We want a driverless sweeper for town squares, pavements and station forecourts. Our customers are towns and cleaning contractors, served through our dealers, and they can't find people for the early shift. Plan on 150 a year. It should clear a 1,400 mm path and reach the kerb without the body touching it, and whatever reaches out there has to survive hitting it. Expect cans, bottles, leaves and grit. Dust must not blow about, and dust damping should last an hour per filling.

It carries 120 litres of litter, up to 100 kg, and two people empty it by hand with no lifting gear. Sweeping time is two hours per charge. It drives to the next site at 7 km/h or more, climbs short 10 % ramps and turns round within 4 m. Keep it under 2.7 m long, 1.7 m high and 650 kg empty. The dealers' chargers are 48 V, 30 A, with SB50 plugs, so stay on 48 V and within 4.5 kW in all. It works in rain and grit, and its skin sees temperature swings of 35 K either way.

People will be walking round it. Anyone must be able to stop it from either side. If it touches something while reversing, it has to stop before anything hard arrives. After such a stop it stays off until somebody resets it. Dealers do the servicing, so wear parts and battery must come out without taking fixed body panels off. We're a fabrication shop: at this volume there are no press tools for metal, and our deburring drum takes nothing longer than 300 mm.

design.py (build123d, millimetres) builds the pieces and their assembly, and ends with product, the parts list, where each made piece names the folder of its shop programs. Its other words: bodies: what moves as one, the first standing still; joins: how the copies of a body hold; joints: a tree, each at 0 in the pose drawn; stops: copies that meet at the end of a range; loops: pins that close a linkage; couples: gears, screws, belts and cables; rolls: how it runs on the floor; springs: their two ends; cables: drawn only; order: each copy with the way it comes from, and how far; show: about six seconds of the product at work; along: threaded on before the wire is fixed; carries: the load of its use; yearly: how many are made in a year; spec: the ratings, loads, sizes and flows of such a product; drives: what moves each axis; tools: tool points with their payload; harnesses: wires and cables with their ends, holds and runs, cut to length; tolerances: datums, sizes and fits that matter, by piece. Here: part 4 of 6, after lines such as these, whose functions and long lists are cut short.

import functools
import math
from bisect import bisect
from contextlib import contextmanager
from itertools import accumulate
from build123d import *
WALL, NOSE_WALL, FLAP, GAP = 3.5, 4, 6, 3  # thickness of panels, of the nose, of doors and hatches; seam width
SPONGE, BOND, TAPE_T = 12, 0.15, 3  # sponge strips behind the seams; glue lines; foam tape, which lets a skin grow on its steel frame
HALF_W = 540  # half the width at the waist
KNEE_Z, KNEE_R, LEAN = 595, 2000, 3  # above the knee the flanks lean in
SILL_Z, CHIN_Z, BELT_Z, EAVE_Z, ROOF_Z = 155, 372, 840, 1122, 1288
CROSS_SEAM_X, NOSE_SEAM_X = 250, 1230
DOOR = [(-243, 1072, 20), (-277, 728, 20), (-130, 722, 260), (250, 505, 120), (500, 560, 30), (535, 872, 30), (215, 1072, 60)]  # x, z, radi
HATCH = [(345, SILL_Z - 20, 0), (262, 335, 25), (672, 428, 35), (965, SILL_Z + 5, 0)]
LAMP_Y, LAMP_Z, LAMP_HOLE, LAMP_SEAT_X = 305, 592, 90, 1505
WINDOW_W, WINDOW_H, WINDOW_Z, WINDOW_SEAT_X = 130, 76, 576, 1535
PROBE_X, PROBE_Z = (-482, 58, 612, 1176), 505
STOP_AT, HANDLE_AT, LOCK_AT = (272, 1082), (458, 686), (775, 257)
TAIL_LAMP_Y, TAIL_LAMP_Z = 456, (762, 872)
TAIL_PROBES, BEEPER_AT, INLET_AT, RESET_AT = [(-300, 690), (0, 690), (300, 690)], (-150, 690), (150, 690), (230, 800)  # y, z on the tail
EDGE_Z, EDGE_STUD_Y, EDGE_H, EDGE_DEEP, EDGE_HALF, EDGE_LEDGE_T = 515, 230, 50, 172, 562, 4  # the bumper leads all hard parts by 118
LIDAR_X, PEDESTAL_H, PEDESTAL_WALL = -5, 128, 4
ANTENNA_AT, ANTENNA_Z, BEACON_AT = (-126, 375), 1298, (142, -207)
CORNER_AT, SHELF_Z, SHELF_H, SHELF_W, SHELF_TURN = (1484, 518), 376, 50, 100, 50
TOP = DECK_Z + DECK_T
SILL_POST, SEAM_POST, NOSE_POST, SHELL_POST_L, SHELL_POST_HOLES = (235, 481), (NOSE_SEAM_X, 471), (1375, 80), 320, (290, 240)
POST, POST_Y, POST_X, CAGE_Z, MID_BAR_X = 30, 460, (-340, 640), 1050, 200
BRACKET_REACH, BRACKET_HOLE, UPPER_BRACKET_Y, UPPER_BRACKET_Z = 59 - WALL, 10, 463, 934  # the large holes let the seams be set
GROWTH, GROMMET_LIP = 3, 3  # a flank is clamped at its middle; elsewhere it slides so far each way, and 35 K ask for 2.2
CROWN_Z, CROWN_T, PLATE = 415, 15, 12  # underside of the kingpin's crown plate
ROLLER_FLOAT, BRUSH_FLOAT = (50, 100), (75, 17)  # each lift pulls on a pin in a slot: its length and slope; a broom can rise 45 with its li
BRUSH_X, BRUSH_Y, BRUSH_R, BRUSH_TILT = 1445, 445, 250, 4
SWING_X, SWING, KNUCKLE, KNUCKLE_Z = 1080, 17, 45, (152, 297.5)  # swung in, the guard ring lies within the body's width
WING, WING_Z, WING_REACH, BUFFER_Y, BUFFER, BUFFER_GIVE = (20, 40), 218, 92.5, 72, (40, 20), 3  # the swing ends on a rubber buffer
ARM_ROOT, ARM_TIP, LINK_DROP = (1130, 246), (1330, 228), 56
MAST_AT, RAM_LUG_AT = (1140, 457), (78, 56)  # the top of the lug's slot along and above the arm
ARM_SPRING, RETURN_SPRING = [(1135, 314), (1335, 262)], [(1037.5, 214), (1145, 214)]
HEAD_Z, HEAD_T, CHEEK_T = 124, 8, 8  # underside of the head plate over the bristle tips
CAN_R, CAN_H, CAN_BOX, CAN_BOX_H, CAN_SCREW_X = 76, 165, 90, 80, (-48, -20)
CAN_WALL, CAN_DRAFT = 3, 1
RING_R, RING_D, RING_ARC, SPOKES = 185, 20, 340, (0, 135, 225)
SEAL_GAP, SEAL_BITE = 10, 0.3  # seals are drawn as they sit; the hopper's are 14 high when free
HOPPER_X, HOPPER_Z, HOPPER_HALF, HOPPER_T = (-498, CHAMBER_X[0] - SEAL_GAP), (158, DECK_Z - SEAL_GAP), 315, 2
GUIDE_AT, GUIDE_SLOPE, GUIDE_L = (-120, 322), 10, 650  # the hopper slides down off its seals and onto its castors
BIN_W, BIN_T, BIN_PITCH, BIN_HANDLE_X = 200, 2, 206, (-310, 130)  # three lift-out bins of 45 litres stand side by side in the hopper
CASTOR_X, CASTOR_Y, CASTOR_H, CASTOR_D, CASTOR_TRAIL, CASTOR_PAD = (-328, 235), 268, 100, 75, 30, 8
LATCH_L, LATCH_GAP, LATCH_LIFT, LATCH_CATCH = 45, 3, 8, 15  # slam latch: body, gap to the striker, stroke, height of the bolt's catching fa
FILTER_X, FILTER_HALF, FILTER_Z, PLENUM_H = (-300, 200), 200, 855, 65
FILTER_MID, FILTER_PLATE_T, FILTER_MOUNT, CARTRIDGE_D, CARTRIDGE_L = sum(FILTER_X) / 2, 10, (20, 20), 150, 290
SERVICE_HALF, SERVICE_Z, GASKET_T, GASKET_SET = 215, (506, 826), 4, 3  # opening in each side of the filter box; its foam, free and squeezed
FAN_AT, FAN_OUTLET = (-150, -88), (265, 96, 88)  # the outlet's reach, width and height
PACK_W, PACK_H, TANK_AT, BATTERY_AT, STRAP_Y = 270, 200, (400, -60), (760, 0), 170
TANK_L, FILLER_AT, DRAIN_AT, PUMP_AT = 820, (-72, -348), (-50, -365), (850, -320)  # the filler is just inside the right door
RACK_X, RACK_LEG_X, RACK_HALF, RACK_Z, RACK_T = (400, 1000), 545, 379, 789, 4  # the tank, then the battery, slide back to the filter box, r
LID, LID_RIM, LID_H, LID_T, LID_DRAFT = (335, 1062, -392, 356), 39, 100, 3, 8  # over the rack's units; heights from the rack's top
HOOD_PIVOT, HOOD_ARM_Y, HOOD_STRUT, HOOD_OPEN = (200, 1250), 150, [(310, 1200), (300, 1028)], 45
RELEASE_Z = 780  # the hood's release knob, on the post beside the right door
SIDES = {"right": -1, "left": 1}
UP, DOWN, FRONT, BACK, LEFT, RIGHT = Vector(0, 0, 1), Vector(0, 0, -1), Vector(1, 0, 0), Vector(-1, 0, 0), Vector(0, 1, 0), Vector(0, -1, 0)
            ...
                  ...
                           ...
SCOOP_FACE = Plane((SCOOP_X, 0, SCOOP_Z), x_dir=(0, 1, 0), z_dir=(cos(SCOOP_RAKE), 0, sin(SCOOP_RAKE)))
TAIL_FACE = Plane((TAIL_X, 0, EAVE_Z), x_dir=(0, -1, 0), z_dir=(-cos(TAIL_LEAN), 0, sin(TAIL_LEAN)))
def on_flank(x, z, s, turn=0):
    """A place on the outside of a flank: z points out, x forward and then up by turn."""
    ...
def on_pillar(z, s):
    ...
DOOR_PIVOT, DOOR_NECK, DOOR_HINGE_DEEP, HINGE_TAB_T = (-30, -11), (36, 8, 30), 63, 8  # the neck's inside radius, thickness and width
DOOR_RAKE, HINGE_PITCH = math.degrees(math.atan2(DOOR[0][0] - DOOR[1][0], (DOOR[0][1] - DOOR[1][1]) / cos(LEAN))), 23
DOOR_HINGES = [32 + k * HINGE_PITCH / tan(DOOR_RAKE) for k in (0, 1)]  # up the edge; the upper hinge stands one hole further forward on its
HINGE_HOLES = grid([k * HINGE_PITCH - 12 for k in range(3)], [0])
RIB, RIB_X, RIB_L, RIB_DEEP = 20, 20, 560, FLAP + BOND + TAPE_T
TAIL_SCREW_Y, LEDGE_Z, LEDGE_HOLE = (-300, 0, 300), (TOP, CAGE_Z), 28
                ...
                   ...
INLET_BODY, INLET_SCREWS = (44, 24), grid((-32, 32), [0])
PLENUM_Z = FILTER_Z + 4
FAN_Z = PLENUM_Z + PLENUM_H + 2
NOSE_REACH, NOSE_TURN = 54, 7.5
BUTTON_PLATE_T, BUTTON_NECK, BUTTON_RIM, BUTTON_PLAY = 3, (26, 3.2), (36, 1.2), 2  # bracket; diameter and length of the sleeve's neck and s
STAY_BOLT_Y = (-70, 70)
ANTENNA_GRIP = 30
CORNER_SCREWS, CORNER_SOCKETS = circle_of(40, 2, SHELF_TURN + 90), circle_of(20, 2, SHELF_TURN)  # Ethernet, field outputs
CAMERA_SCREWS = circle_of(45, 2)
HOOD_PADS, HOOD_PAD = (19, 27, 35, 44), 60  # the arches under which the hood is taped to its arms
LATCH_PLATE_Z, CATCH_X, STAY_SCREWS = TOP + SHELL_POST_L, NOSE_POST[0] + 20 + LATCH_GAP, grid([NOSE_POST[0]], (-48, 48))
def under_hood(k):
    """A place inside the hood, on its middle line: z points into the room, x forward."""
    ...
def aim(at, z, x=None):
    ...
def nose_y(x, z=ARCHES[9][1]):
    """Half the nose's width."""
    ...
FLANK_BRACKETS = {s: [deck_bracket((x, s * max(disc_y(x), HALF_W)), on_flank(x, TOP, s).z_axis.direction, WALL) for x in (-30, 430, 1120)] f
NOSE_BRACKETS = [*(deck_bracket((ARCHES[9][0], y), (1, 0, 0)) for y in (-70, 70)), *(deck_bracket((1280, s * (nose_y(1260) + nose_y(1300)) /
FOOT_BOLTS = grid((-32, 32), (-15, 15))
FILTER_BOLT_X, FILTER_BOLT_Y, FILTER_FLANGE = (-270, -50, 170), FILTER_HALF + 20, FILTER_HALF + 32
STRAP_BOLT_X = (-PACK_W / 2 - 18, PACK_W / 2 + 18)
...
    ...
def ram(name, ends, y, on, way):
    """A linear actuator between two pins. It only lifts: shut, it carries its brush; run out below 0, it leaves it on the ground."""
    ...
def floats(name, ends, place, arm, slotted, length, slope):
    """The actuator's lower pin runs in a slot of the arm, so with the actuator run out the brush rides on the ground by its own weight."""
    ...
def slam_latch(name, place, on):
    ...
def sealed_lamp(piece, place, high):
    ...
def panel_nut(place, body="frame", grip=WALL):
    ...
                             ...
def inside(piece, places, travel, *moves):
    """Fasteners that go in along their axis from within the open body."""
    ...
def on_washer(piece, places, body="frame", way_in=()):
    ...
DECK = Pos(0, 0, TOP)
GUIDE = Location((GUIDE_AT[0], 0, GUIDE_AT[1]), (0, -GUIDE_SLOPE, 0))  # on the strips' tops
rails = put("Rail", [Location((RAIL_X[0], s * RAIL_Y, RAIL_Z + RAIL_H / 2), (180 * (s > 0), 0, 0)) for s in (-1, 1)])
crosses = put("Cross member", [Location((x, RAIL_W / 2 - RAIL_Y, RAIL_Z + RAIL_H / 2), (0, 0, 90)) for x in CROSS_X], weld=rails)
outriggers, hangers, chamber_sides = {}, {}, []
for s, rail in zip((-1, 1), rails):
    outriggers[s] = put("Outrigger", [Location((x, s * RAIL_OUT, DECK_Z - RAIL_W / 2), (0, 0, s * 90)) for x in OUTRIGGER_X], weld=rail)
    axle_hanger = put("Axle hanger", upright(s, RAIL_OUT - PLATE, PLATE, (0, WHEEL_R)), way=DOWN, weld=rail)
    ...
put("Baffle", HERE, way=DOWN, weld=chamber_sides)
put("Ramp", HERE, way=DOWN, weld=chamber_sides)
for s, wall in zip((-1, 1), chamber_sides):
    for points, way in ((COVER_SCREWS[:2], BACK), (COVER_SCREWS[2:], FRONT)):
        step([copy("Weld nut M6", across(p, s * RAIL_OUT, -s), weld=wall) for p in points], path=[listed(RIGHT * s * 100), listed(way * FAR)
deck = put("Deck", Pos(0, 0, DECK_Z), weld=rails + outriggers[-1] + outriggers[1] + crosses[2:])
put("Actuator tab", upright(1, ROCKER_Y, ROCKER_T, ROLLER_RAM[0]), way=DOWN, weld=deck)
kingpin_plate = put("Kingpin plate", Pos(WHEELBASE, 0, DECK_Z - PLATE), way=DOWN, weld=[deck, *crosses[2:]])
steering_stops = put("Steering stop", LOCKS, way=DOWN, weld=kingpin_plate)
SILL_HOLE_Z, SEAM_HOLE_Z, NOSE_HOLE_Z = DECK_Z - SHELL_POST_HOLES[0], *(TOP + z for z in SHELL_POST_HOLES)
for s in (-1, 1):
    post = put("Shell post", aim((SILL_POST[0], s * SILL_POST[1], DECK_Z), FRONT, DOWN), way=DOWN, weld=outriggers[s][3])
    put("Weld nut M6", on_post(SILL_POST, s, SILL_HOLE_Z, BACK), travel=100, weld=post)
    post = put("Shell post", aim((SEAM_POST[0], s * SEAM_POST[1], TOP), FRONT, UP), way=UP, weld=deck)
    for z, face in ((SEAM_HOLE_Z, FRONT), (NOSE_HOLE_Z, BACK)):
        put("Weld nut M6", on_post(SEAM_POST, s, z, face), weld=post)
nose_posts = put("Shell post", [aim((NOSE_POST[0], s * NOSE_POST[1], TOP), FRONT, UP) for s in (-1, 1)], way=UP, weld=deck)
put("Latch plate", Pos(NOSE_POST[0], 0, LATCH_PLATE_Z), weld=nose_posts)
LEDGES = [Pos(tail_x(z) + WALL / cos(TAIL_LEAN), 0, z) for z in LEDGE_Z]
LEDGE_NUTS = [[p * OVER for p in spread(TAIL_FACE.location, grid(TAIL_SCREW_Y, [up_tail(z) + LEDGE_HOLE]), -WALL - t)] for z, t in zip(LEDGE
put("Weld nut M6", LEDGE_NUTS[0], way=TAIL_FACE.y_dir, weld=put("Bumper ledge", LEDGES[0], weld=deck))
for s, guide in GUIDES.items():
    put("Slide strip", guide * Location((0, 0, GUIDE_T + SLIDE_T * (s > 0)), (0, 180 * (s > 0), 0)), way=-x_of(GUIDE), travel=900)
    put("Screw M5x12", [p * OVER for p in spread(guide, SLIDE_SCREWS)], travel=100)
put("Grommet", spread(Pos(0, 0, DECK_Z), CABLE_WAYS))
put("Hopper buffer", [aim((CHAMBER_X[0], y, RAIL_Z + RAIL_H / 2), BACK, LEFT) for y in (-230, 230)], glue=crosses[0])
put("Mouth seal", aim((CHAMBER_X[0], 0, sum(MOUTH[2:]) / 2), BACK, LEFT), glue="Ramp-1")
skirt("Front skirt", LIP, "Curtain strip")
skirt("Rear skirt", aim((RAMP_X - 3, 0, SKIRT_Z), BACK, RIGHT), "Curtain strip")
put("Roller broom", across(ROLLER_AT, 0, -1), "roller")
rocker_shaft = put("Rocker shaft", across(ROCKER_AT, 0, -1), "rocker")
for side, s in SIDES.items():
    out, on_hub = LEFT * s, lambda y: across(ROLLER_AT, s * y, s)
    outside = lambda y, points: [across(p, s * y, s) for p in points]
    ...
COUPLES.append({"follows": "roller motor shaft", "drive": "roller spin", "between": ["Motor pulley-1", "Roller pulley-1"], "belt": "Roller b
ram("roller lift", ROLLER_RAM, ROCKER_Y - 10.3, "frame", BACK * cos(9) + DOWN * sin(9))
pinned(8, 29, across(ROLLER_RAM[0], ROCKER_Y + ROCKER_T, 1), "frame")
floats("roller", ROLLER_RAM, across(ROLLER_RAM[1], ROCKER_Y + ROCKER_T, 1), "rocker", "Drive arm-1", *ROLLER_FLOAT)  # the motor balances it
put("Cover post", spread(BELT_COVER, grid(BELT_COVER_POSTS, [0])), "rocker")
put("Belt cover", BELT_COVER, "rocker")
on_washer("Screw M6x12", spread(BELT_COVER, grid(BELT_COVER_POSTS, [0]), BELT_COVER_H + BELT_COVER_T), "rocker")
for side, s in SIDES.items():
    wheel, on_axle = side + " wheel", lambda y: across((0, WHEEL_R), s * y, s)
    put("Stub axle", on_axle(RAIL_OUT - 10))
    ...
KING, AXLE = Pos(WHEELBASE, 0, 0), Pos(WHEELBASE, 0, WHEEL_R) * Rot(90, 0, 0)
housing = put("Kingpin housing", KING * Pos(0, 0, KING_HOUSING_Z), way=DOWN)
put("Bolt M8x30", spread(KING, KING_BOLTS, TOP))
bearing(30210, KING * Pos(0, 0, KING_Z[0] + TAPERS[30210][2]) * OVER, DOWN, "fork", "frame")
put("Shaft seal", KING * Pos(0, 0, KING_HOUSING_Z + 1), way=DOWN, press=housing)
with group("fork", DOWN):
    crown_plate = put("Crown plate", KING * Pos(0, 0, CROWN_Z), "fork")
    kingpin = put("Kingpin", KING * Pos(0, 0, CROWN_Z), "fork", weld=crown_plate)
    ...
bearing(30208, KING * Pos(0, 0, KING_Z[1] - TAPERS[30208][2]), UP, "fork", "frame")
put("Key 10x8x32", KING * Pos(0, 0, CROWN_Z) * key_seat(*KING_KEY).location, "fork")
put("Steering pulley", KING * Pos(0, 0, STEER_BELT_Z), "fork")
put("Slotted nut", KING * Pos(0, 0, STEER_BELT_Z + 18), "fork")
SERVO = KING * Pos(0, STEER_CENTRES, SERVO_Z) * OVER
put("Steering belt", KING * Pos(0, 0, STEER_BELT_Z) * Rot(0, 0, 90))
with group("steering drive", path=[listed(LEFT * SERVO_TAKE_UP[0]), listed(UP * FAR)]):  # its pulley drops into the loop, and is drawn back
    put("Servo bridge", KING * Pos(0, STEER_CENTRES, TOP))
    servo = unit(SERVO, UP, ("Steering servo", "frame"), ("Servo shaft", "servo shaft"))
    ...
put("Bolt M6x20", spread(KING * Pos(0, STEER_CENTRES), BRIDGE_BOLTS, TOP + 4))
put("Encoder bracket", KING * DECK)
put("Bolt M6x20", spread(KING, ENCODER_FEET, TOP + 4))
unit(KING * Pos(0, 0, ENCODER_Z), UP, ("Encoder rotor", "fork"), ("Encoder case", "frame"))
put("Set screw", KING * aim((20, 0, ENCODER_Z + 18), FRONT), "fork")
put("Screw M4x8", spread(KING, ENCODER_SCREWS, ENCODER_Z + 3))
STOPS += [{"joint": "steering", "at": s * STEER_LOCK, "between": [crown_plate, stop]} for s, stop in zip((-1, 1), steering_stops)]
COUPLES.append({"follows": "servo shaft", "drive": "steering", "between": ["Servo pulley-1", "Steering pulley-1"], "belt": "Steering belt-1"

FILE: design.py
# ---- Side brushes
for side, s in SIDES.items():
    knuckle, arm, rod, head, brush = (f"{side} {part}" for part in ("knuckle", "arm", "tie rod", "head", "brush"))
    y, out, cheek_y = s * BRUSH_Y, LEFT * s, KNUCKLE / 2 + CHEEK_T
    mid, swing = Pos(0, y), lambda z: Pos(SWING_X, y, z)
    on_head, on_arm = mid * HEAD, mid * ARM
    on_can = {k: on_head * Pos(0, 0, HEAD_TOP) * can_side(k) for k in (-1, 1)}
    buffer = put("Swing buffer", aim((WING_X, y - s * BUFFER_Y, WING_Z), FRONT), travel=60)
    with group(knuckle, out):
        block = put("Knuckle", swing(KNUCKLE_Z[0]), knuckle)
        cheeks = put("Knuckle cheek", [mid * upright(k, KNUCKLE / 2, CHEEK_T) for k in (-1, 1)], knuckle, FRONT, weld=block)
        wing = put("Knuckle wing", swing(WING_Z) * Rot(0, 0, s * SWING) * aim((WING_ROOT_X, -s * WING_ROOT_Y, 0), UP * -s, -out), knuckle, -out, weld=cheeks[s < 0])
        rest = put("Swing rest", mid * upright(s, KNUCKLE / 2, PLATE), knuckle, out, weld=[block, cheeks[s > 0]])
        put("Bush 16", swing(KNUCKLE_Z[1]), knuckle, press=block)
        put("Bush 16", swing(KNUCKLE_Z[0]) * OVER, knuckle, press=block)
    pinned(16, 167, swing(LUG_Z[1] + 8) * Rot(0, 0, 180), "frame")
    joint(side + " swing", "frame", knuckle, swing(KNUCKLE_Z[0]).position, UP * -s, range=[0, SWING])
    ram(side + " brush lift", BRUSH_RAM, y, knuckle, x_of(between(*BRUSH_RAM)))
    pinned(8, 62, across(BRUSH_RAM[0], y + s * cheek_y, s), knuckle)
    with group(arm, FRONT):
        tube = put("Brush arm", on_arm * Pos(-ARM_END, 0), arm)
        lugs = put("Actuator lug", [on_arm * upright(k, 10.25, 4, RAM_LUG_AT) for k in (-1, 1)], arm, z_of(on_arm), weld=tube)
        bosses = put("Arm boss", [across(p, y, s) for p in (ARM_ROOT, ARM_TIP)], arm, weld=tube)
        for p, boss in zip((ARM_ROOT, ARM_TIP), bosses):
            for k in (-1, 1):
                put("Bush 12", across(p, y + k * BOSS_L / 2, k), arm, press=boss)
    put("Tie rod", between(below(ARM_ROOT), below(ARM_TIP), y), rod, DOWN)
    for p in (ARM_ROOT, below(ARM_ROOT)):
        pinned(12, 62, across(p, y + s * cheek_y, s), knuckle)
    joint(arm, knuckle, arm, on_arm.position, -LEFT)
    joint(head, arm, head, (ARM_TIP[0], y, ARM_TIP[1]), LEFT)
    joint(rod, knuckle, rod, (ARM_ROOT[0], y, below(ARM_ROOT)[1]), -LEFT)
    LOOPS.append({"between": [rod, head], "at": [ARM_TIP[0], y, below(ARM_TIP)[1]], "axis": [0, 1, 0]})
    STOPS += [{"joint": side + " swing", "at": 0, "between": [rest, hangers[s]]}, {"joint": side + " swing", "at": SWING, "between": [wing, buffer]}]
    floats(side + " brush", BRUSH_RAM, across(BRUSH_RAM[1], y + s * 14.25, s), arm, lugs[0], BRUSH_FLOAT[0], BRUSH_FLOAT[1] + ARM.orientation.Y)  # the arm spring takes half of the head's 105 N
    with group(head, FRONT):
        plate = put("Head plate", on_head * Pos(0, 0, HEAD_Z), head)
        put("Head cheek", [on_head * upright(k, KNUCKLE / 2, CHEEK_T) for k in (-1, 1)], head, z_of(on_head), weld=plate)
        put("Cover tab", [on_can[k] * Pos(-sum(CAN_SCREW_X) * (k > 0), 0, -CAN_WALL) for k in (-1, 1)], head, z_of(on_head), weld=plate)  # fillets on the inner side only, as the cover lies on the outer
        gearmotor = unit(on_head * Pos(0, 0, HEAD_TOP) * OVER, z_of(on_head), ("Brush motor", head), ("Brush motor shaft", brush))
        put("Screw M6x16", spread(on_head * OVER, GEARMOTOR_SCREWS, -HEAD_Z), head)
        put("Guard ring", on_head * Pos(0, 0, HEAD_Z - RING_D / 2), head, -z_of(on_head))
        put("Screw M5x25", spread(on_head * OVER, RING_SCREWS, RING_D - HEAD_Z), head)
        put("Spray nozzle", on_head * Pos(NOZZLE_X, 0, HEAD_TOP), head)
        put("Motor cover", on_head * Pos(0, 0, HEAD_TOP), head)
        for k in (-1, 1):
            put("Cover screw", [on_can[k] * Pos(-k * x, z) for x, z in CAN_SCREWS], head)
        put("Disc brush", on_head, brush, -z_of(on_head))
        put("End washer", on_head * Pos(0, 0, 92) * OVER, brush)
        put("Bolt M8x16", on_head * Pos(0, 0, 88) * OVER, brush)
    for p in (ARM_TIP, below(ARM_TIP)):
        pinned(12, 62, across(p, y + s * cheek_y, s), head)
    for name, ends, bodies, roots, length, plane in (("Arm spring", ARM_SPRING, (knuckle, head), (cheek_y, cheek_y), 16, 43), ("Return spring", RETURN_SPRING, ("frame", knuckle), (KNUCKLE / 2, cheek_y), 40, 60)):
        spring = put(name, between(*ends, y + s * plane) * Rot(90, 0, 0), bodies[0], out)
        for end, body, root in zip(ends, bodies, roots):
            put(f"Shoulder screw 10x{length}", across(end, y + s * root, s), body)
        SPRINGS.append({"copy": spring, **{word: [body, [end[0], y + s * plane, end[1]]] for word, body, end in zip(("from", "to"), bodies, ends)}})
    joint(side + " brush spin", head, brush, spot(on_head, 0, 0, HEAD_Z), z_of(on_head) * -s)
    drive(side + " brush spin", gearmotor, 8.6, 17, 600)  # 0.32 N m x 30

# ---- Water and battery
TANK, BATTERY, PUMP = DECK * Pos(*TANK_AT), DECK * Pos(*BATTERY_AT), DECK * Pos(*PUMP_AT)
OUTLET, LEVEL, DRAIN = TANK * aim((PACK_W / 2, *TANK_OUTLET), FRONT), TANK * aim((PACK_W / 2, *TANK_LEVEL), FRONT), TANK * Pos(*DRAIN_AT) * OVER
with group("tank", UP):
    tank = put("Tank", TANK)
    put("Tank outlet", OUTLET, weld=tank)
    put("Drain cap", DRAIN * Pos(0, 0, DRAIN_L), press=put("Drain", DRAIN, weld=tank))
    put("Level switch", LEVEL, weld=tank)
    put("Tank cap", TANK * Pos(*FILLER_AT, PACK_H + NECK_H), press=tank)
put("Battery", BATTERY)
for pack in (TANK, BATTERY):
    put("Strap", spread(pack, grid([0], (-STRAP_Y, STRAP_Y))))
    put("Bolt M5x8", spread(pack, grid(STRAP_BOLT_X, (-STRAP_Y, STRAP_Y)), 2))
put("Pump", PUMP)
put("Screw M5x10", spread(PUMP, PUMP_BOLTS, 5))

# ---- Filter, fan and shaker
FILTER_BOLTS, FAN, SHAKER = grid(FILTER_BOLT_X, (-FILTER_BOLT_Y, FILTER_BOLT_Y)), Pos(*FAN_AT, FAN_Z), Pos(FILTER_MID, 0, FILTER_Z - FILTER_MOUNT[1])
with group("filter box", UP):
    walls = put("Filter side", [Location((FILTER_MID, 0, 0), (0, 0, a)) for a in (180, 0)])
    for s, wall in zip((-1, 1), walls):
        put("Weld nut M6", [across((FILTER_MID + x, z), s * FILTER_HALF, -s) for x, z in SERVICE_SCREWS], travel=100, weld=wall)
    ends = put("Filter end", [aim((x, 0, TOP), FRONT, LEFT) for x in (FILTER_X[0], FILTER_X[1] - 2)], way=UP, weld=walls)
    filter_rim = put("Filter rim", Pos(0, 0, FILTER_Z), weld=walls + ends)
    put("Weld nut M6", spread(OVER, FILTER_BOLTS, -FILTER_Z), travel=100, weld=filter_rim)
    put("Filter seal", Pos(FILTER_MID, 0, FILTER_Z) * OVER, glue=filter_rim)
    with group("filter plate", DOWN):
        put("Filter plate", SHAKER * Pos(0, 0, -FILTER_PLATE_T))
        put("Filter mount", spread(SHAKER, FILTER_MOUNTS))
        shaker = unit(SHAKER, UP, ("Shaker case", "frame"), ("Shaker rotor", "shaker rotor"))
        put("Bolt M6x20", spread(SHAKER, SHAKER_BOLTS, 8))
    put("Lock nut M6", spread(SHAKER, FILTER_MOUNTS, FILTER_MOUNT[1] + 4))
put("Bolt M5x8", spread(DECK, FILTER_BOLTS, 2), travel=200)
for x, y in sorted(CARTRIDGES, key=lambda p: p[0] == 0):  # in through the service openings, the middle ones last
    step([copy("Filter cartridge", SHAKER * Pos(x, y, -FILTER_PLATE_T))], path=[[0, 0, -12], *([[-x / 4, 0, 0]] if x else []), [0, math.copysign(FAR, y), 0]])
for s, wall in zip((-1, 1), walls):
    seat = FILTER_HALF + 2 + GASKET_SET
    put("Service gasket", upright(s, FILTER_HALF + 2, GASKET_T, (FILTER_MID, 0)), way=LEFT * s, glue=wall)
    put("Service cover", upright(s, seat, 3, (FILTER_MID, 0)), way=LEFT * s)
    put("Screw M6x16", [across((FILTER_MID + x, z), s * (seat + 3), s) for x, z in SERVICE_SCREWS])
with group("plenum", UP):
    plenum = put("Plenum", Pos(0, 0, PLENUM_Z))
    put("Plenum end", [aim((x, 0, PLENUM_Z), FRONT, LEFT) for x in (FILTER_X[0], FILTER_X[1] - 2)], way=DOWN, weld=plenum)
    put("Small grommet", across((SHAKER_WAY[0], PLENUM_Z + SHAKER_WAY[1]), FILTER_HALF, 1))
    fan = unit(FAN, UP, ("Fan case", "frame"), ("Fan impeller", "impeller"))
    put("Screw M6x10", spread(FAN * OVER, FAN_SCREWS, 2))
put("Screw M6x12", spread(HERE, FILTER_BOLTS, PLENUM_Z + 2))
joint("fan", "frame", "impeller", spot(FAN, 0, 0, 100), UP)
joint("shaker", "frame", "shaker rotor", spot(SHAKER, 0, 0, SHAKER_AXIS), LEFT)
drive("fan", fan, 1.7, 3.4, 16800)
drive("shaker", shaker, 0.3, 0.6, 18000)

# ---- Electrics
put("Rack", DECK)
put("Screw M5x10", spread(DECK, RACK_BOLTS, RACK_T))
for name, (x, y, *_) in UNITS.items():
    if name == "Isolator":
        parts = unit(Pos(x, y, RACK_TOP), UP, (name, "frame"), ("Isolator key", "isolator key", KEY_SEAT.location))
        joint("isolator", "frame", "isolator key", Vector(x, y, RACK_TOP) + KEY_SEAT.origin, LEFT, range=[0, 90], holds_by=parts)
    else:
        put(name, Pos(x, y, RACK_TOP))
    put("Screw M4x8", spread(Pos(x, y, RACK_TOP), unit_feet(name), 3))
BOARD = Pos(*BOARD_AT, RACK_TOP + BOARD_LIFT)
put("Standoff", spread(BOARD, BOARD_SCREWS, -BOARD_LIFT))
put("Vehicle board", BOARD)
rack_done = put("Screw M3x8", spread(BOARD, BOARD_SCREWS, 1.6))[0]
put("Nut M6", [p for name, studs in STUDS.items() for p in spread(Pos(*UNITS[name][:2], RACK_TOP), studs, UNITS[name][4] + 5 + LUG_T)])
put("Lid post", spread(HERE, LID_POSTS, RACK_TOP))


# ---- Upper frame
def along_edge(edge, s, length):
    """A hinge's place on an edge of an opening in a flank: x points into the opening, and z out."""
    a, b = (on_flank(*p[:2], s) for p in edge)
    way = (b.position - a.position).normalized()
    return aim(a.position + way * length, z_of(a), z_of(a).cross(way) * s)


DOOR_SEATS, door_hinges, door_ribs = {s: [along_edge(DOOR[1::-1], s, length) for length in DOOR_HINGES] for s in (-1, 1)}, {}, {-1: [], 1: []}
STAYS = [Location((POST_X[0] + POST / 2, 0, CAGE_Z - POST / 2), (0, 0, 180)), Pos(MID_BAR_X - POST / 2, 0, CAGE_Z - POST / 2)]
with group("upper frame", UP):
    top_rails = put("Top rail", [Pos(POST_X[0] - POST / 2, s * POST_Y, CAGE_Z - POST / 2) for s in (-1, 1)])
    bars = put("Top bar", [Location((x, POST / 2 - POST_Y, CAGE_Z - POST / 2), (0, 0, 90)) for x in (POST_X[0], MID_BAR_X, POST_X[1])], weld=top_rails)
    for x, y in grid(POST_X, (-POST_Y, POST_Y)):
        post = put("Post", aim((x, y, TOP + 6), BACK if y > 0 else FRONT, UP), way=DOWN, weld=top_rails[y > 0])
        put("Post foot", Pos(x, y, TOP), way=DOWN, weld=post)
        put("Weld nut M6", on_post((x, UPPER_BRACKET_Y), y // POST_Y, UPPER_BRACKET_Z, BACK), travel=100, weld=post)
        if x == POST_X[0]:
            tabs = [seat * Pos(-k * HINGE_PITCH, 0, -DOOR_HINGE_DEEP - HINGE_TAB_T / 2) * (OVER if y > 0 else HERE) for k, seat in enumerate(DOOR_SEATS[y // POST_Y])]
            put("Hinge tab", tabs, way=FRONT, travel=200, weld=post)
    for stay, top_bar in zip(STAYS, bars):
        put("Weld nut M6", [stay * aim((POST, y, 0), FRONT) for y in STAY_BOLT_Y], travel=100, weld=top_bar)
    for s, top_rail in zip((-1, 1), top_rails):
        put("Button bracket", Location((STOP_AT[0], 0, 0), (0, 0, 180 * (s < 0))), weld=top_rail)
    put("Weld nut M6", LEDGE_NUTS[1], way=TAIL_FACE.y_dir, weld=put("Tail ledge", LEDGES[1], weld=bars[0]))
    put("Hood post", [upright(s, HOOD_ARM_Y + 3.5, PLATE, (HOOD_PIVOT[0], CAGE_Z)) for s in (-1, 1)], way=UP, weld=bars[1])
    put("Strut tab", [upright(s, HOOD_ARM_Y - 3, 6) for s in (-1, 1)], way=DOWN, weld=bars[1])
put("Bolt M5x12", spread(DECK, [p for c in grid(POST_X, (-POST_Y, POST_Y)) for p in about(c, FOOT_BOLTS)], 6), travel=400)
for side, s in SIDES.items():
    for level, seat in zip(("lower", "upper"), DOOR_SEATS[s]):
        with group(f"{side} {level} door rib", LEFT * s):
            door_hinges[s] = unit(seat, None, ("Door hinge base", "frame"), ("Door hinge neck", side + " door"))
            door_ribs[s].append(put("Door rib", seat * Pos(RIB_X, 0, -RIB_DEEP - RIB / 2), side + " door", x_of(seat), weld=door_hinges[s][1]))
        put("Screw M6x16", spread(seat * OVER, HINGE_HOLES[:2], DOOR_HINGE_DEEP + HINGE_TAB_T), travel=100)
HOOD_LATCH, RELEASE = aim((CATCH_X - LATCH_GAP, 0, LATCH_PLATE_Z), DOWN, FRONT), on_post((POST_X[1], POST_Y), -1, RELEASE_Z, BACK)
slam_latch("hood latch", HOOD_LATCH, "frame")
release = unit(RELEASE, BACK, ("Release sleeve", "frame"), ("Release knob", "hood release"), travel=200)
frame_done = put("Nut M10", RELEASE * Pos(0, 0, -POST) * OVER, travel=200)
joint("hood release", "frame", "hood release", RELEASE.position, BACK, "slide", range=[0, LATCH_LIFT], holds_by=release)
COUPLES.append({"follows": "hood latch", "drive": "hood release", "ratio": 1, "cable": True})
BOWDEN = {"d": 5, "finish": "black plastic", "through": [[body, at, listed(FRONT)] for body, at in (
    ("hood release", spot(RELEASE, 0, 0, -24)), ("frame", spot(RELEASE, 0, 0, -RELEASE_L)), ("frame", [1020, -POST_Y, RELEASE_Z]), ("frame", spot(HOOD_LATCH, -LATCH_L, 0, 9)), ("hood latch", spot(HOOD_LATCH, -30, 0, 9)))]}

# ---- Nose
WINDOW = aim((WINDOW_SEAT_X, 0, WINDOW_Z), FRONT, LEFT)
with group("nose", FRONT):
    nose = put("Nose", HERE)
    for bracket in NOSE_BRACKETS:
        put("Panel bracket", bracket, way=BACK, glue=nose)
    put("Nose stay", HERE, way=BACK, glue=nose)
    x = SEAM_POST[0] + POST / 2 + 25
    for s in (-1, 1):
        inward = Vector(0, -40 * s, nose_y(x, NOSE_HOLE_Z + 20) - nose_y(x, NOSE_HOLE_Z - 20)).normalized()
        put("Nose bracket", aim(on_post(SEAM_POST, s, NOSE_HOLE_Z, FRONT).position - inward * NOSE_REACH, FRONT, inward), way=BACK, glue=nose)
    with group("window", FRONT):
        bucket = put("Window bucket", WINDOW, glue=nose)
        put("Depth camera", WINDOW)
        put("Screw M3x8", spread(WINDOW * OVER, CAMERA_SCREWS, WALL))
        put("Window pane", WINDOW * Pos(0, 0, 36.1), glue=bucket)
    for side, s in SIDES.items():
        lamp, corner = aim((LAMP_SEAT_X, s * LAMP_Y, LAMP_Z), FRONT), Pos(CORNER_AT[0], s * CORNER_AT[1], SHELF_Z)
        put("Lamp bucket " + side, Pos(lamp.position), way=FRONT, glue=nose)
        sealed_lamp("Headlamp", lamp, 32)
        panel_nut(lamp)
        put("Lidar shelf " + side, corner, way=FRONT, glue=nose)
        seat = corner * Pos(0, 0, SHELF_H) * Rot(0, 0, (s - 1) * SHELF_TURN)
        unit(seat, Vector(1, s, 0).normalized(), ("Corner lidar", "frame"), ("Corner lidar window", "frame", Pos(0, 0, 18)))
        put("Screw M3x8", [p * OVER for p in spread(seat, CORNER_SCREWS, -4)])
    put("Brow seal", HERE, glue=nose)
for bracket in NOSE_BRACKETS:
    seat = bracket * Pos(BRACKET_REACH, 0, 3)
    on_washer("Screw M6x12", [seat], way_in=(200, Vector(1310 - seat.position.X, math.copysign(300, seat.position.Y) - seat.position.Y), UP * FAR))
on_washer("Screw M6x12", spread(HERE, STAY_SCREWS, LATCH_PLATE_Z + 9))
for s in (-1, 1):
    nose_done = on_washer("Bolt M6x45", [on_post(SEAM_POST, s, NOSE_HOLE_Z, FRONT) * Pos(0, 0, 3)], way_in=(80, RIGHT * s * 150, UP * FAR))


# ---- Flanks; they are bolted on while the body is still open from above
def quarter_turn(name, barrel, lock, s):
    parts = unit(lock, z_of(lock), (barrel, name, Rot(0, 0, 180 * (s > 0))), (barrel + " plug", name + " lock"))
    panel_nut(lock, name, FLAP)
    put("Lock cam", lock, name + " lock", -z_of(lock))
    put("Screw M4x8", lock * Pos(0, 0, -19.2) * OVER, name + " lock")
    return parts


def swings(name, seat, pivot, hinge, lock, lock_parts):
    """A door or hatch opens by a quarter turn, once its lock is turned."""
    joint(name, "frame", name, spot(seat, pivot[0], 0, pivot[1]), x_of(seat).cross(z_of(seat)), range=[0, 90], after={name + " lock": 90}, holds_by=hinge)
    joint(name + " lock", name, name + " lock", lock.position, z_of(lock), range=[0, 90], holds_by=lock_parts)


for side, s in SIDES.items():
    hatch, hatch_lock = side + " hatch", on_flank(*LOCK_AT, s, 47.5)
    seats = [*(on_post((x, UPPER_BRACKET_Y), s, UPPER_BRACKET_Z, FRONT) for x in POST_X), on_post(SILL_POST, s, SILL_HOLE_Z, FRONT), on_post(SEAM_POST, s, SEAM_HOLE_Z, BACK)]
    rear, middle, front = FLANK_BRACKETS[s]
    with group(side + " flank", LEFT * s):
        flank = put("Flank " + side, HERE)
        skins = [on_flank(p.position.X, p.position.Z + 3 * (p.position.Z > KNEE_Z), s) for p in seats]
        sliders = [aim(skin.position, z_of(seat), -z_of(skin)) * Pos(WALL + BOND, 0, GROWTH + GROMMET_LIP) for skin, seat in zip(skins, seats)]
        sliders += [bracket * Pos(0, 0, GROMMET_LIP) for bracket in (rear, front)]
        put("Panel bracket", middle, way=LEFT * -s, glue=flank)  # methacrylate adhesive
        put("Sliding bracket", sliders, way=LEFT * -s, glue=flank)
        for slider in sliders:
            put("Bracket grommet", slider * Pos(BRACKET_REACH, 0), travel=60)
        put("Eave seal", Location((0, s * HALF_W, KNEE_Z), (s * LEAN, 0, 0)) * upright(-s, WALL + BOND, SPONGE), way=LEFT * -s, glue=flank)
        put("Nose seal", Location((NOSE_SEAM_X + GAP / 2 + SEAL_BITE - SPONGE / 2, 0, 0), (0, 0, 180 * (s < 0))), way=LEFT * -s, glue=flank)
        put("Door seal " + side, HERE, way=LEFT * -s, glue=flank)
        put("Keeper", hatch_lock * Rot(90, 0, 0), way=LEFT * -s, glue=flank)
        leaf = put("Hatch", upright(s, HALF_W - FLAP, FLAP), hatch, LEFT * s)
        parts = quarter_turn(hatch, "Hatch lock", hatch_lock, s)
        for length in HATCH_HINGES:
            seat = along_edge(HATCH[1:3], s, length)
            hinge = unit(seat, LEFT * -s, ("Hinge base", "frame"), ("Hinge neck", hatch), glue=flank)
            JOINS.append([hinge[1], leaf, "glue"])
        swings(hatch, seat, HINGE_AT, hinge, hatch_lock, parts)
        for x in PROBE_X:
            put("Ultrasonic probe", on_flank(x, PROBE_Z, s))
            panel_nut(on_flank(x, PROBE_Z, s))
        for z in TAIL_LAMP_Z:
            sealed_lamp("Tail lamp", on_pillar(z, s), 26)
            panel_nut(on_pillar(z, s))
    on_washer("Screw M6x12", [middle * Pos(BRACKET_REACH, 0, 3)], way_in=(450, RIGHT * s * 60, UP * FAR))
    for bracket in (rear, front):
        for piece, z in (("Spacer 10", 0), ("Bolt M6x20", 10 + WASHER_T)):
            inside(piece, [bracket * Pos(BRACKET_REACH, 0, z)], 100, RIGHT * s * 120, UP * FAR)
    for seat in seats:
        for piece, z in (("Spacer 15", 0), ("Bolt M6x55", 15 + WASHER_T)):
            put(piece, seat * Pos(0, 0, z), travel=150)
    button = on_flank(*STOP_AT, s)
    parts = unit(button, z_of(button), ("Stop button", "frame"), ("Stop button head", side + " stop button"))
    put("Button sleeve", button * Pos(0, 0, -WALL) * OVER, travel=60)
    put("Panel nut M22", button * Pos(0, 0, -WALL - BUTTON_NECK[1] - BUTTON_RIM[1]) * OVER, travel=100)
    joint(side + " stop button", "frame", side + " stop button", button.position, -z_of(button), "slide", range=[0, 5], holds_by=parts)

step([copy("Rack lid", Pos(0, 0, RACK_TOP))], path=[[0, 0, 80], [340, 0, 0], [0, 0, FAR]])
on_washer("Screw M6x12", spread(HERE, LID_POSTS, RACK_TOP + LID_H + LID_T))

# ---- Hood frame; its gas springs go on with the frame raised, which the order does not show
HOOD_SEATS, hood_pads = {s: [Pos(0, s * HOOD_ARM_Y) * under_hood(k) for k in HOOD_PADS] for s in (-1, 1)}, {}
with group("hood frame", UP, aside={"Latch bolt-1": [-LATCH_LIFT, 0, 0]}):
    hood_bar = put("Hood bar", Plane.YZ.offset(CATCH_X).location, "hood")
    for s, seats in HOOD_SEATS.items():
        hood_arm = put("Hood arm", upright(s, HOOD_ARM_Y - 3, 6), "hood", LEFT * s, weld=hood_bar)
        hood_pads[s] = put("Hood pad", [seat * Pos(0, 0, TAPE_T) for seat in seats], "hood", UP, weld=hood_arm)
for side, s in SIDES.items():
    y, strut = s * (HOOD_ARM_Y + 6.5), side + " gas spring"
    place = between(*HOOD_STRUT, y)
    pinned(8, 19, across(HOOD_PIVOT, s * (HOOD_ARM_Y + 3.5 + PLATE), s), "frame")
    unit(place, LEFT * s, ("Gas spring tube", strut + " tube"), ("Gas spring rod", strut + " rod", Pos(math.dist(*HOOD_STRUT), 0) * Rot(0, 180, 0)), travel=60)
    pinned(8, 13, across(HOOD_STRUT[0], s * (HOOD_ARM_Y - 3), -s), "hood")
    pinned(8, 13, across(HOOD_STRUT[1], s * (HOOD_ARM_Y - 3), -s), "frame")
    joint(strut + " foot", "frame", strut + " rod", (HOOD_STRUT[1][0], y, HOOD_STRUT[1][1]), LEFT)
    joint(strut, strut + " rod", strut + " tube", place.position, -x_of(place), "slide")
    LOOPS.append({"between": [strut + " tube", "hood"], "at": listed(place.position), "axis": [0, 1, 0]})
joint("hood", "frame", "hood", (HOOD_PIVOT[0], 0, HOOD_PIVOT[1]), -LEFT, range=[0, HOOD_OPEN], after={"hood release": LATCH_LIFT})

# ---- Roof
MAST, RADIO = Pos(LIDAR_X, 0, ROOF_Z + BOND), Pos(*RADIO_AT, ROOF_Z - WALL - BOND) * OVER

with group("roof", UP):
    roof = put("Roof", HERE)
    put("Roof stay", STAYS, way=DOWN, glue=roof)
    put("Roof seal", HERE, way=DOWN, glue=roof)
    with group("lidar mast", UP):
        put("Pedestal", MAST, glue=roof)
        unit(MAST * Pos(0, 0, PEDESTAL_H), UP, ("Roof lidar", "frame"), ("Roof lidar window", "frame", Pos(0, 0, 14)))
        put("Washer M6", MAST * Pos(0, 0, PEDESTAL_H - PEDESTAL_WALL) * OVER)
        put("Screw M6x12", MAST * Pos(0, 0, PEDESTAL_H - PEDESTAL_WALL - WASHER_T) * OVER)
    for s in (-1, 1):
        seat = Location((ANTENNA_AT[0], s * ANTENNA_AT[1], ANTENNA_Z), (0, 0, 180 * (s < 0)))
        put("Antenna foot", seat, glue=roof)
        put("Antenna wedge", seat, way=DOWN, glue=roof)
        put("Antenna", seat)
        panel_nut(seat, grip=ANTENNA_GRIP)
    put("Radio antenna", RADIO, glue=roof)
    sealed_lamp("Beacon", Pos(*BEACON_AT, ROOF_Z), 4)
    panel_nut(Pos(*BEACON_AT, ROOF_Z), grip=WALL + BOND)
for stay in STAYS:
    roof_done = inside("Bolt M6x45", [stay * aim((-4, y, 0), BACK) for y in STAY_BOLT_Y], 90, LEFT * 270, UP * 100, BACK * FAR)[0]

# ---- Tail
with group("tail", BACK):
    put("Exhaust duct", HERE, way=FRONT, glue=put("Tail panel", TAIL_FACE.offset(-WALL).location))
    for piece, at in (*(("Ultrasonic probe", p) for p in TAIL_PROBES), ("Beeper", BEEPER_AT)):
        put(piece, on_tail(*at))
        panel_nut(on_tail(*at))
    reset = unit(on_tail(*RESET_AT), TAIL_FACE.z_dir, ("Reset button", "frame"), ("Reset button head", "reset button"))
    put("Panel nut M22", on_tail(*RESET_AT) * Pos(0, 0, -WALL) * OVER)
    put("Charge inlet", on_tail(*INLET_AT))
    put("Screw M5x16", spread(on_tail(*INLET_AT), INLET_SCREWS, 4))
    put("Lock nut M5", spread(on_tail(*INLET_AT) * OVER, INLET_SCREWS, WALL))
on_washer("Screw M6x16", spread(TAIL_FACE.location, grid(TAIL_SCREW_Y, [up_tail(z) + LEDGE_HOLE for z in LEDGE_Z])))
put("Safety edge", on_tail(EDGE_STUD_Y, EDGE_Z))  # reversing is limited to 0.3 m/s, from which the machine stops in 48
for s in (-1, 1):
    inside("Panel nut M16", [on_tail(s * EDGE_STUD_Y, EDGE_Z) * Pos(0, 0, -WALL - EDGE_LEDGE_T) * OVER], 45, (60, 0, 120), (135, s * 110, 220), FRONT * 250, LEFT * s * FAR)  # through the doorways
joint("reset button", "frame", "reset button", on_tail(*RESET_AT).position, -TAIL_FACE.z_dir, "slide", range=[0, 5], holds_by=reset)

# ---- Doors
for side, s in SIDES.items():
    door, door_lock = side + " door", on_flank(*HANDLE_AT, s, -7)
    with group(door, LEFT * s):  # set to its seams, then pressed on the ribs
        leaf = put("Door " + side, HERE, door)
        parts = quarter_turn(door, "Door lock", door_lock, s)
        step([copy("Door tape", seat * Pos(RIB_X + RIB, 0, TAPE_T / 2 - RIB_DEEP), door, glue=[leaf, rib]) for seat, rib in zip(DOOR_SEATS[s], door_ribs[s])], LEFT * -s)
    step([copy("Keeper", door_lock * Rot(90, 0, 0), glue=f"Flank {side}-1")], path=[listed(v) for v in (door_lock.y_axis.direction * -s * 30, RIGHT * s * 115, UP * FAR)])
    swings(door, DOOR_SEATS[s][1], DOOR_PIVOT, door_hinges[s], door_lock, parts)

# ---- Hood skin, set to its seams and bonded to the latched frame
with group("hood", UP):
    hood = put("Hood", HERE, "hood")
    put("Hood camera", SCOOP_FACE.location, "hood")
    panel_nut(SCOOP_FACE.location, "hood")
    step([copy("Hood tape", place, "hood", glue=[hood, plate]) for s in HOOD_SEATS for place, plate in zip(HOOD_SEATS[s], hood_pads[s])], DOWN)

# ---- Hopper, TIG welded
HOPPER_DRAW = math.floor((HOPPER_Z[0] - CASTOR_PAD - CASTOR_H) / sin(GUIDE_SLOPE))
CASTORS = {f"{side} {end} castor": Pos(x, s * CASTOR_Y, HOPPER_Z[0] - CASTOR_PAD) * OVER for end, x in zip(("rear", "front"), CASTOR_X) for side, s in SIDES.items()}
with group("hopper", path=[listed(x_of(GUIDE) * -HOPPER_DRAW), listed(BACK * FAR)]):
    tub = put("Hopper tub", HERE, "hopper")
    put("Hopper back", HERE, "hopper", BACK, weld=tub)
    put("Weld nut M5", [p * OVER for p in spread(HOPPER_LATCH, LATCH_SCREWS, -HOPPER_T)], "hopper", weld="Hopper back-1")
    put("Hopper front", Plane.YZ.offset(HOPPER_X[1] - HOPPER_T).location, "hopper", weld=tub)
    HOPPER_DRAIN = Pos(*HOPPER_DRAIN_AT, HOPPER_Z[0]) * OVER
    spigot = put("Hopper drain", HOPPER_DRAIN, "hopper", weld=tub)
    for s in (-1, 1):
        put("Hopper runner", GUIDE * Pos(-RUNNER[2] / 2, s * (HOPPER_HALF + RUNNER[0] / 2), RUNNER[1] / 2), "hopper", LEFT * s, weld=tub)
    put("Castor pad", [seat * Pos(0, 0, -CASTOR_PAD) for seat in CASTORS.values()], "hopper", weld=tub)
    for name, seat in CASTORS.items():
        swivels = "rear" in name
        axle = aim((-CASTOR_TRAIL * swivels, 0, CASTOR_H - CASTOR_D / 2), LEFT)
        if swivels:
            unit(seat, DOWN, ("Swivel castor", "hopper"), ("Swivel castor fork", name + " fork"), ("Swivel castor wheel", name, axle))
            joint(name + " fork", "hopper", name + " fork", seat.position, UP)
        else:
            unit(seat, DOWN, ("Fixed castor", "hopper"), ("Fixed castor wheel", name, axle))
        joint(name, name + " fork" if swivels else "hopper", name, (seat * axle).position, LEFT)
        put("Screw M8x10", spread(seat, CASTOR_BOLTS, 2.5), "hopper")
    grip = aim((HOPPER_X[0] - HOPPER_T, 0, GRIP_BOLTS[0][1]), BACK, LEFT)
    put("Hopper grip", grip, "hopper")
    step([copy("Bolt M8x12", grip * Pos(y, 0, -HOPPER_T) * OVER, "hopper") for y, _ in GRIP_BOLTS], path=[listed(FRONT * 100), listed(UP * 400)])
    put("Drain cap", HOPPER_DRAIN * Pos(0, 0, HOPPER_DRAIN_L), "hopper", press=spigot)
    put("Deck seal", HERE, "hopper", glue=tub)
    for n, y in enumerate((-BIN_PITCH, 0, BIN_PITCH), 1):
        with group(f"bin {n}", UP):
            floor = put("Bin floor", Pos(0, y), "hopper", rests=tub)
            cheeks = [put("Bin side", Pos(0, y) * upright(s, BIN_W / 2, BIN_T), "hopper", LEFT * s, weld=floor) for s in (-1, 1)]
            put("Bin handle", [across((x, BIN_Z[1] - 20), y - BIN_W / 2, 1) for x in BIN_HANDLE_X], "hopper", UP, weld=cheeks)
slam_latch("hopper latch", HOPPER_LATCH, "hopper")
joint("hopper", "frame", "hopper", GUIDE.position, -x_of(GUIDE), "slide", range=[0, HOPPER_DRAW], comes_out=True, holds_by=["Latch bolt-2", deck], after={"hopper latch": LATCH_LIFT})  # then it stands on its castors and is wheeled away
STOPS.append({"joint": "hopper", "at": 0, "between": ["Hopper front-1", "Hopper buffer-1"]})


# Supply rails
#   BAT+     battery 48 V 100 Ah, 95 A, fused 125 A inside it, by its plug and the isolator to the contactor, on 50 mm2
#   CHARGE+  30 A from the inlet in the tail to the battery's charging socket, fused 40 A inside it, on 10 mm2
#   DRIVE+   48 V behind the contactor; fuse block: traction 60 A and sweeping 60 A on 16 mm2, steering 15 A on AWG14
#   AUX+     48 V ahead of the contactor, fused 10 A, to the converter, so that the computers stay on after a stop
#   +24V     converter, 15 A in five outlets fused 7.5 A: computer, network unit, receiver, safety relay, vehicle board
#   GND      is BAT- through the converter, so that both buses have one reference
#   LOGIC+   24 V, 0.5 A fuse on the vehicle board: only the board's own 3.3 V, so that no fault outside stops its controller
#   SENSE+   24 V, 1 A fuse on the vehicle board: probes, level switch and steering encoder
#   LOAD+    24 V, 4 A fuse on the vehicle board: lamps, beacon, beeper and pump, each switched on its low side
# Loads and inputs: driver, harness
#   traction motor 38 A, capped at 20 A while sweeping, its brake and encoder: traction controller, "Traction", loose down the hollow kingpin
#   steering servo 10 A: its own driver; kingpin encoder: vehicle board; both by CAN, "Drive bus"
#   roller motor 21 A, two brush motors 2.7 A and two brush lifts 1 A: sweep driver, "Sweep"
#   fan 13 A, roller lift 1 A and shaker 2.7 A: sweep driver, "Fan and lift" and "Shaker", both tied clear of the isolator's key
#   two stop buttons and the tail's safety edge, two channels each: safety relay, "Stop right", "Stop left" and "Tail". The relay
#     drops the contactor, which cuts every 48 V drive, and reads its mirror contact; by wires of their own it also takes the
#     torque off the traction controller and the sweep driver, "Drive bus". Either way the spring brake closes
#   the relay also drops when a corner lidar's protective field is entered (two outputs each, "Nose"), when a charger's plug opens
#     the inlet's switch ("Tail"), and when the vehicle board's heartbeat stops ("Control"); the board beats only while computer,
#     battery and steering encoder answer on their buses. After a stop button, the bumper, the charger or a lost heartbeat it stays
#     off until the reset button in the tail is pressed and let go ("Tail"); only a field that is clear for 2 s frees it by itself
#   battery's management system (charge, current, cell temperatures, warning before cut-out): CAN, "Drive bus"
#   six side and three tail probes, four tail lamps and the beeper: vehicle board, "Side right" and "Side left"
#   pump 0.7 A and the tank's level switch: vehicle board, "Pump"
#   front probes and headlamps: vehicle board; corner lidars: network unit; depth camera: computer; all "Nose"
#   roof lidar and 5G antenna: network unit; satellite antennas: receiver; hood camera: computer; beacon: vehicle board; all "Roof"
HARNESSES, TAKEN = [], {}
# Free length of each span, in the order of the harness's runs
SPANS = {
    "Battery": [300, 335, 265, 265],
    "Isolator link": [76],
    "Contactor link": [65],
    "Sweep plus": [58],
    "Sweep minus": [58],
    "Traction plus": [229],
    "Traction minus": [229],
    "Traction": [175, 180, 195, 103, 715],
    "Drive bus": [100, 95, 90, 140, 165, 65, 115, 160, 215, 410, 430, 335, 290],
    "Control": [120, 130, 110, 92, 148, 90, 88, 100, 90, 210, 235],
    "Ethernet": [155],
    "Sweep": [140, 125, 130, 300, 93, 245, 283, 283, 555, 400, 265, 285, 365, 245, 255],
    "Fan and lift": [150, 155, 475, 435, 448],
    "Shaker": [145, 135, 690],
    "Suction hose": [415],
    "Pump": [165, 240, 475],
    "Spray hose right": [110, 330, 375, 290],
    "Spray hose left": [135, 433, 425, 385, 290],
    "Nose": [370, 245, 210, 260, 120, 325, 300, 343, 365, 215, 530, 265, 265, 230, 620, 500, 250, 265, 215, 700, 575],
    "Roof": [420, 440, 160, 380, 215, 110, 200, 315, 255, 185, 340, 235, 310, 235, 300, 200, 290, 230, 470, 230, 355, 320, 325, 275],
    "Stop right": [395, 190],
    "Side right": [555, 185, 373, 243, 315, 81, 222, 120, 85, 250, 330, 185, 165, 280, 170, 280, 435],
    "Stop left": [440, 190],
    "Side left": [775, 395, 185, 373, 243, 315, 81, 222, 120, 85, 250, 330, 185, 165, 280, 170, 600, 280],
    "Tail": [285, 348, 352, 320, 260, 480, 240, 385],
}


def harness(name, after=rack_done):
    HARNESSES.append({"name": name, "after": after, "ends": {}, "holds": {}, "runs": [], "wires": [], "cables": []})
    TAKEN.clear()


def end(key, on, by, place, **words):
    HARNESSES[-1]["ends"][key] = {"on": on, "by": by, "at": listed(place.position), "out": listed(z_of(place)), "row": listed(x_of(place)), **words}


def plugs(*keys, **words):
    for key in keys:
        name, _, _, plug = SOCKETS[key]
        end(key, name + "-1", plug, Pos(*UNITS[name][:2], RACK_TOP) * mouth(key).location, keyed="coding ring" if plug[0] in "MSU" else "coding key", **words)


def ring(key, name, stud, out, **words):
    end(key, name + "-1", "ring M6", Pos(*UNITS[name][:2], RACK_TOP) * aim((*STUDS[name][stud], UNITS[name][4] + 5), out, UP), **words)


def header(ref):
    HARNESSES[-1]["ends"][ref] = {"board": "Vehicle board-1", "ref": ref}


def behind(key, piece, number, by, deep=16):
    """The socket in the stud of a lamp or sensor."""
    end(key, f"{piece}-{number}", by, PLACES[piece][number - 1] * Pos(0, 0, -deep) * OVER)


def hold(key, at, along, **words):
    HARNESSES[-1]["holds"][key] = {**words, "at": listed(at), "along": listed(Vector(along).normalized())}


def later(after, *keys):
    """Ends and holds that wait for a panel."""
    for key in keys:
        {**HARNESSES[-1]["ends"], **HARNESSES[-1]["holds"]}[key]["after"] = after


@contextmanager
def following(host, steps=STEPS[0]):
    """Steps that come right after the one that puts the host."""
    lists = [steps]
    while not (found := [k for k, s in enumerate(lists[0]) if host in s.get("put", ())]):
        lists = lists[1:] + [s["steps"] for s in lists[0] if "group" in s]
    STEPS.append(lists[0][:found[0] + 1])
    yield
    lists[0][:found[0] + 1] = STEPS.pop()


def mount(key, on, at, along, bundle, up=UP, body="frame"):
    """A tie on a mount, which is screwed to the deck or the rack's top and bonded elsewhere."""
    place, screwed = aim(at, up, along), on in TIE_SCREWS and Vector(up).Z
    with following({deck: "Mouth seal-1", plenum: "Plenum end-2", "Filter end-2": "Filter seal-1"}.get(on, on)):  # once the welding is done
        piece = put("Tie mount", place, body, travel=30, **({} if screwed else {"glue": on}))
        if screwed:
            put("Screw M4x6", place * Pos(MOUNT_SCREW, 0, 2), travel=30)
            TIE_SCREWS[on].append(spot(place, MOUNT_SCREW, 0)[:2])
    hold(key, spot(place, 0, 0, MOUNT_H + bundle / 2), along, tie=piece)


def run(*via, cover=None):
    spans, way = SPANS.get(HARNESSES[-1]["name"], []), []
    for stop in via[:-1]:
        way += [stop, spans.pop(0) if spans else 0] if isinstance(stop, str) else [listed(stop)]
    HARNESSES[-1]["runs"].append({"via": [*way, via[-1]], **({"cover": cover} if cover else {})})


def cores(a, b, nets, far_pins):
    """Net, pin, pin and colour of each core; a plug's pins are taken in turn unless its standard names them."""
    for k, (net, colour) in enumerate(nets.items()):
        for key in (a, b):
            TAKEN[key] = TAKEN.get(key, 0) + 1
        yield net, str(TAKEN[a]), str(far_pins[k] if far_pins else TAKEN[b]), colour


def wires(a, b, size, amps, nets, far_pins=()):
    HARNESSES[-1]["wires"] += [[net, f"{a}.{p}", f"{b}.{q}", f"{size} {colour}", amps] for net, p, q, colour in cores(a, b, nets, far_pins)]


def cable(a, b, kind, d, amps=0, nets=None, far_pins=()):
    inside = {"cores": [[*core, amps] for core in cores(a, b, nets, far_pins)]} if nets else {"amps": amps} if amps else {}
    HARNESSES[-1]["cables"].append({"kind": kind, "d": d, "from": a, "to": b, **inside})


def pair(plus, minus): return {plus: "red", minus: "black"}
def poles(name): return pair(name + "_A", name + "_B")
def bus(name): return {name + "_H": "yellow", name + "_L": "green"}


def probe(key, ref, number):
    behind(key, "Ultrasonic probe", number, "M8 4")
    cable(ref, key, "3x0.14 black PUR sensor cable", 3, 0.03, {"SENSE+": "brown", "GND": "blue", f"ECHO{number}": "black"}, (1, 3, 4))


def lamp(key, ref, piece, number, net, amps):
    behind(key, piece, number, "M8 4")
    cable(ref, key, "2x0.25 black PUR cable", 3.2, amps, {"LOAD+": "red", net: "grey"}, (1, 3))


# ---- Battery cables and the links between the power units
harness("Battery")
end("plug", "Battery-1", "SB175", BATTERY * BATTERY_SOCKET.location)
for key, x, y, target, stud, net, colour in (("minus", 450, 245, "Fuse block", 1, "BAT-", "black"), ("plus", 495, 305, "Isolator", 0, "BAT+", "red")):
    mount(key + " tie", "Rack-1", (x, y, RACK_Z), BACK, 13, DOWN)
    ring(key, target, stud, BACK, mm2=50)  # tubular lug 50-6
    run("plug", key + " tie", (385, y, 776), (352, y, 812), (388, y, 850), key, cover="sleeve")
    wires("plug", key, "50 mm2", 95, {net: colour})
for name, a, b, out, size, amps, net in (
        ("Isolator link", ("Isolator", 1), ("Contactor", 0), RIGHT, 50, 95, "LINE+"), ("Contactor link", ("Contactor", 1), ("Fuse block", 0), FRONT, 50, 90, "DRIVE+"),
        ("Sweep plus", ("Fuse block", 2), ("Sweep driver", 0), FRONT, 16, 42, "SWEEP+"), ("Sweep minus", ("Fuse block", 3), ("Sweep driver", 1), FRONT, 16, 42, "BAT-"),
        ("Traction plus", ("Fuse block", 4), ("Traction controller", 0), FRONT, 16, 38, "TRACTION+"), ("Traction minus", ("Fuse block", 5), ("Traction controller", 1), FRONT, 16, 38, "BAT-")):
    harness(name)
    ring("a", *a, out, mm2=size)
    ring("b", *b, -out, mm2=size)
    run("a", "b")
    wires("a", "b", f"{size} mm2", amps, {net: "black" if net == "BAT-" else "red"})

harness("Traction")
plugs("feedback", fitted_in_place=True)
end("motor", "Wheel drive-1", "lead", KING * Pos(0, 0, CROWN_Z))
hold("tongue", (*TONGUE_AT, RACK_TOP + 8), FRONT, tie="Rack-1")
for stud, (phase, colour) in enumerate({"U": "blue", "V": "green", "W": "yellow"}.items(), 2):
    ring(phase, "Traction controller", stud, FRONT)
    run(phase, (1040, 150 + 8 * (stud - 2), 815), "tongue")
    wires(phase, "motor", "10 mm2 flex", 38, {phase: colour})
run("feedback", (1048, 166, 806), "tongue")
run("tongue", (1160, 135, 830), (1200, 80, 885), spot(KING, -2, 20, 870), spot(KING, 0, 0, 810), spot(KING, 0, 0, 640), spot(KING, 0, 0, 480), "motor")  # untied: each lead twists over 400
cable("feedback", "motor", "6x0.34 twisted pair robot cable", 6, 1, {"BRAKE+": "red", "BRAKE-": "black", "ENC_5V": "brown", "ENC_0V": "blue", "ENC_A": "white", "ENC_B": "grey"})

harness("Drive bus")
plugs("coil", "enable", "fuses", "converter in", "sweep bus", "traction bus")
header("J3")
end("servo", "Steering servo-1", "Deutsch 6", SERVO * SERVO_SOCKET.location)
end("encoder", "Encoder case-1", "lead", KING * Rot(0, 0, 150) * aim((38, 0, ENCODER_Z + 7), FRONT, LEFT))
for key, x in (("a", 505), ("b", 615), ("c", 770), ("d", 975)):
    mount(key, "Rack-1", (x, 70, RACK_TOP), FRONT, 9)
for key, to in (("coil", "a"), ("enable", "a"), ("fuses", "b"), ("sweep bus", "c"), ("traction bus", "d")):
    run(key, to)
run("b", "converter in")
run("a", "b", "c")
run("c", "d", cover="sleeve")
run("J3", (935, -200, 865), (905, -20, 830), (930, 62, 806), "d", cover="sleeve")
run("d", (1065, 72, 812), (1110, 100, 880), (1160, 180, 935), (1230, 198, 915), "servo", cover="sleeve")
run("d", (1040, 66, 798), (1082, 64, 725), (1125, 58, 635), "encoder", cover="sleeve")
end("battery", "Battery-1", "M12 5", BATTERY * BATTERY_BUS_SOCKET.location)
run("d", (1035, 85, 785), (1045, 112, 700), "battery")
wires("enable", "coil", "0.75 mm2", 0.4, pair("COIL+", "COIL-"))
wires("enable", "coil", "0.5 mm2", 0.02, {"MIRROR_A": "orange", "MIRROR_B": "violet"})
wires("enable", "traction bus", "0.5 mm2", 0.05, {"STO_1": "brown", "STO_2": "white"})
wires("enable", "sweep bus", "0.5 mm2", 0.05, {"SWEEP_ENABLE": "grey"})
wires("coil", "converter in", "1.5 mm2", 6, {"AUX+": "red"})
wires("fuses", "converter in", "1.5 mm2", 6, {"BAT-": "black"})
wires("fuses", "servo", "AWG14", 10, pair("STEER+", "BAT-"))
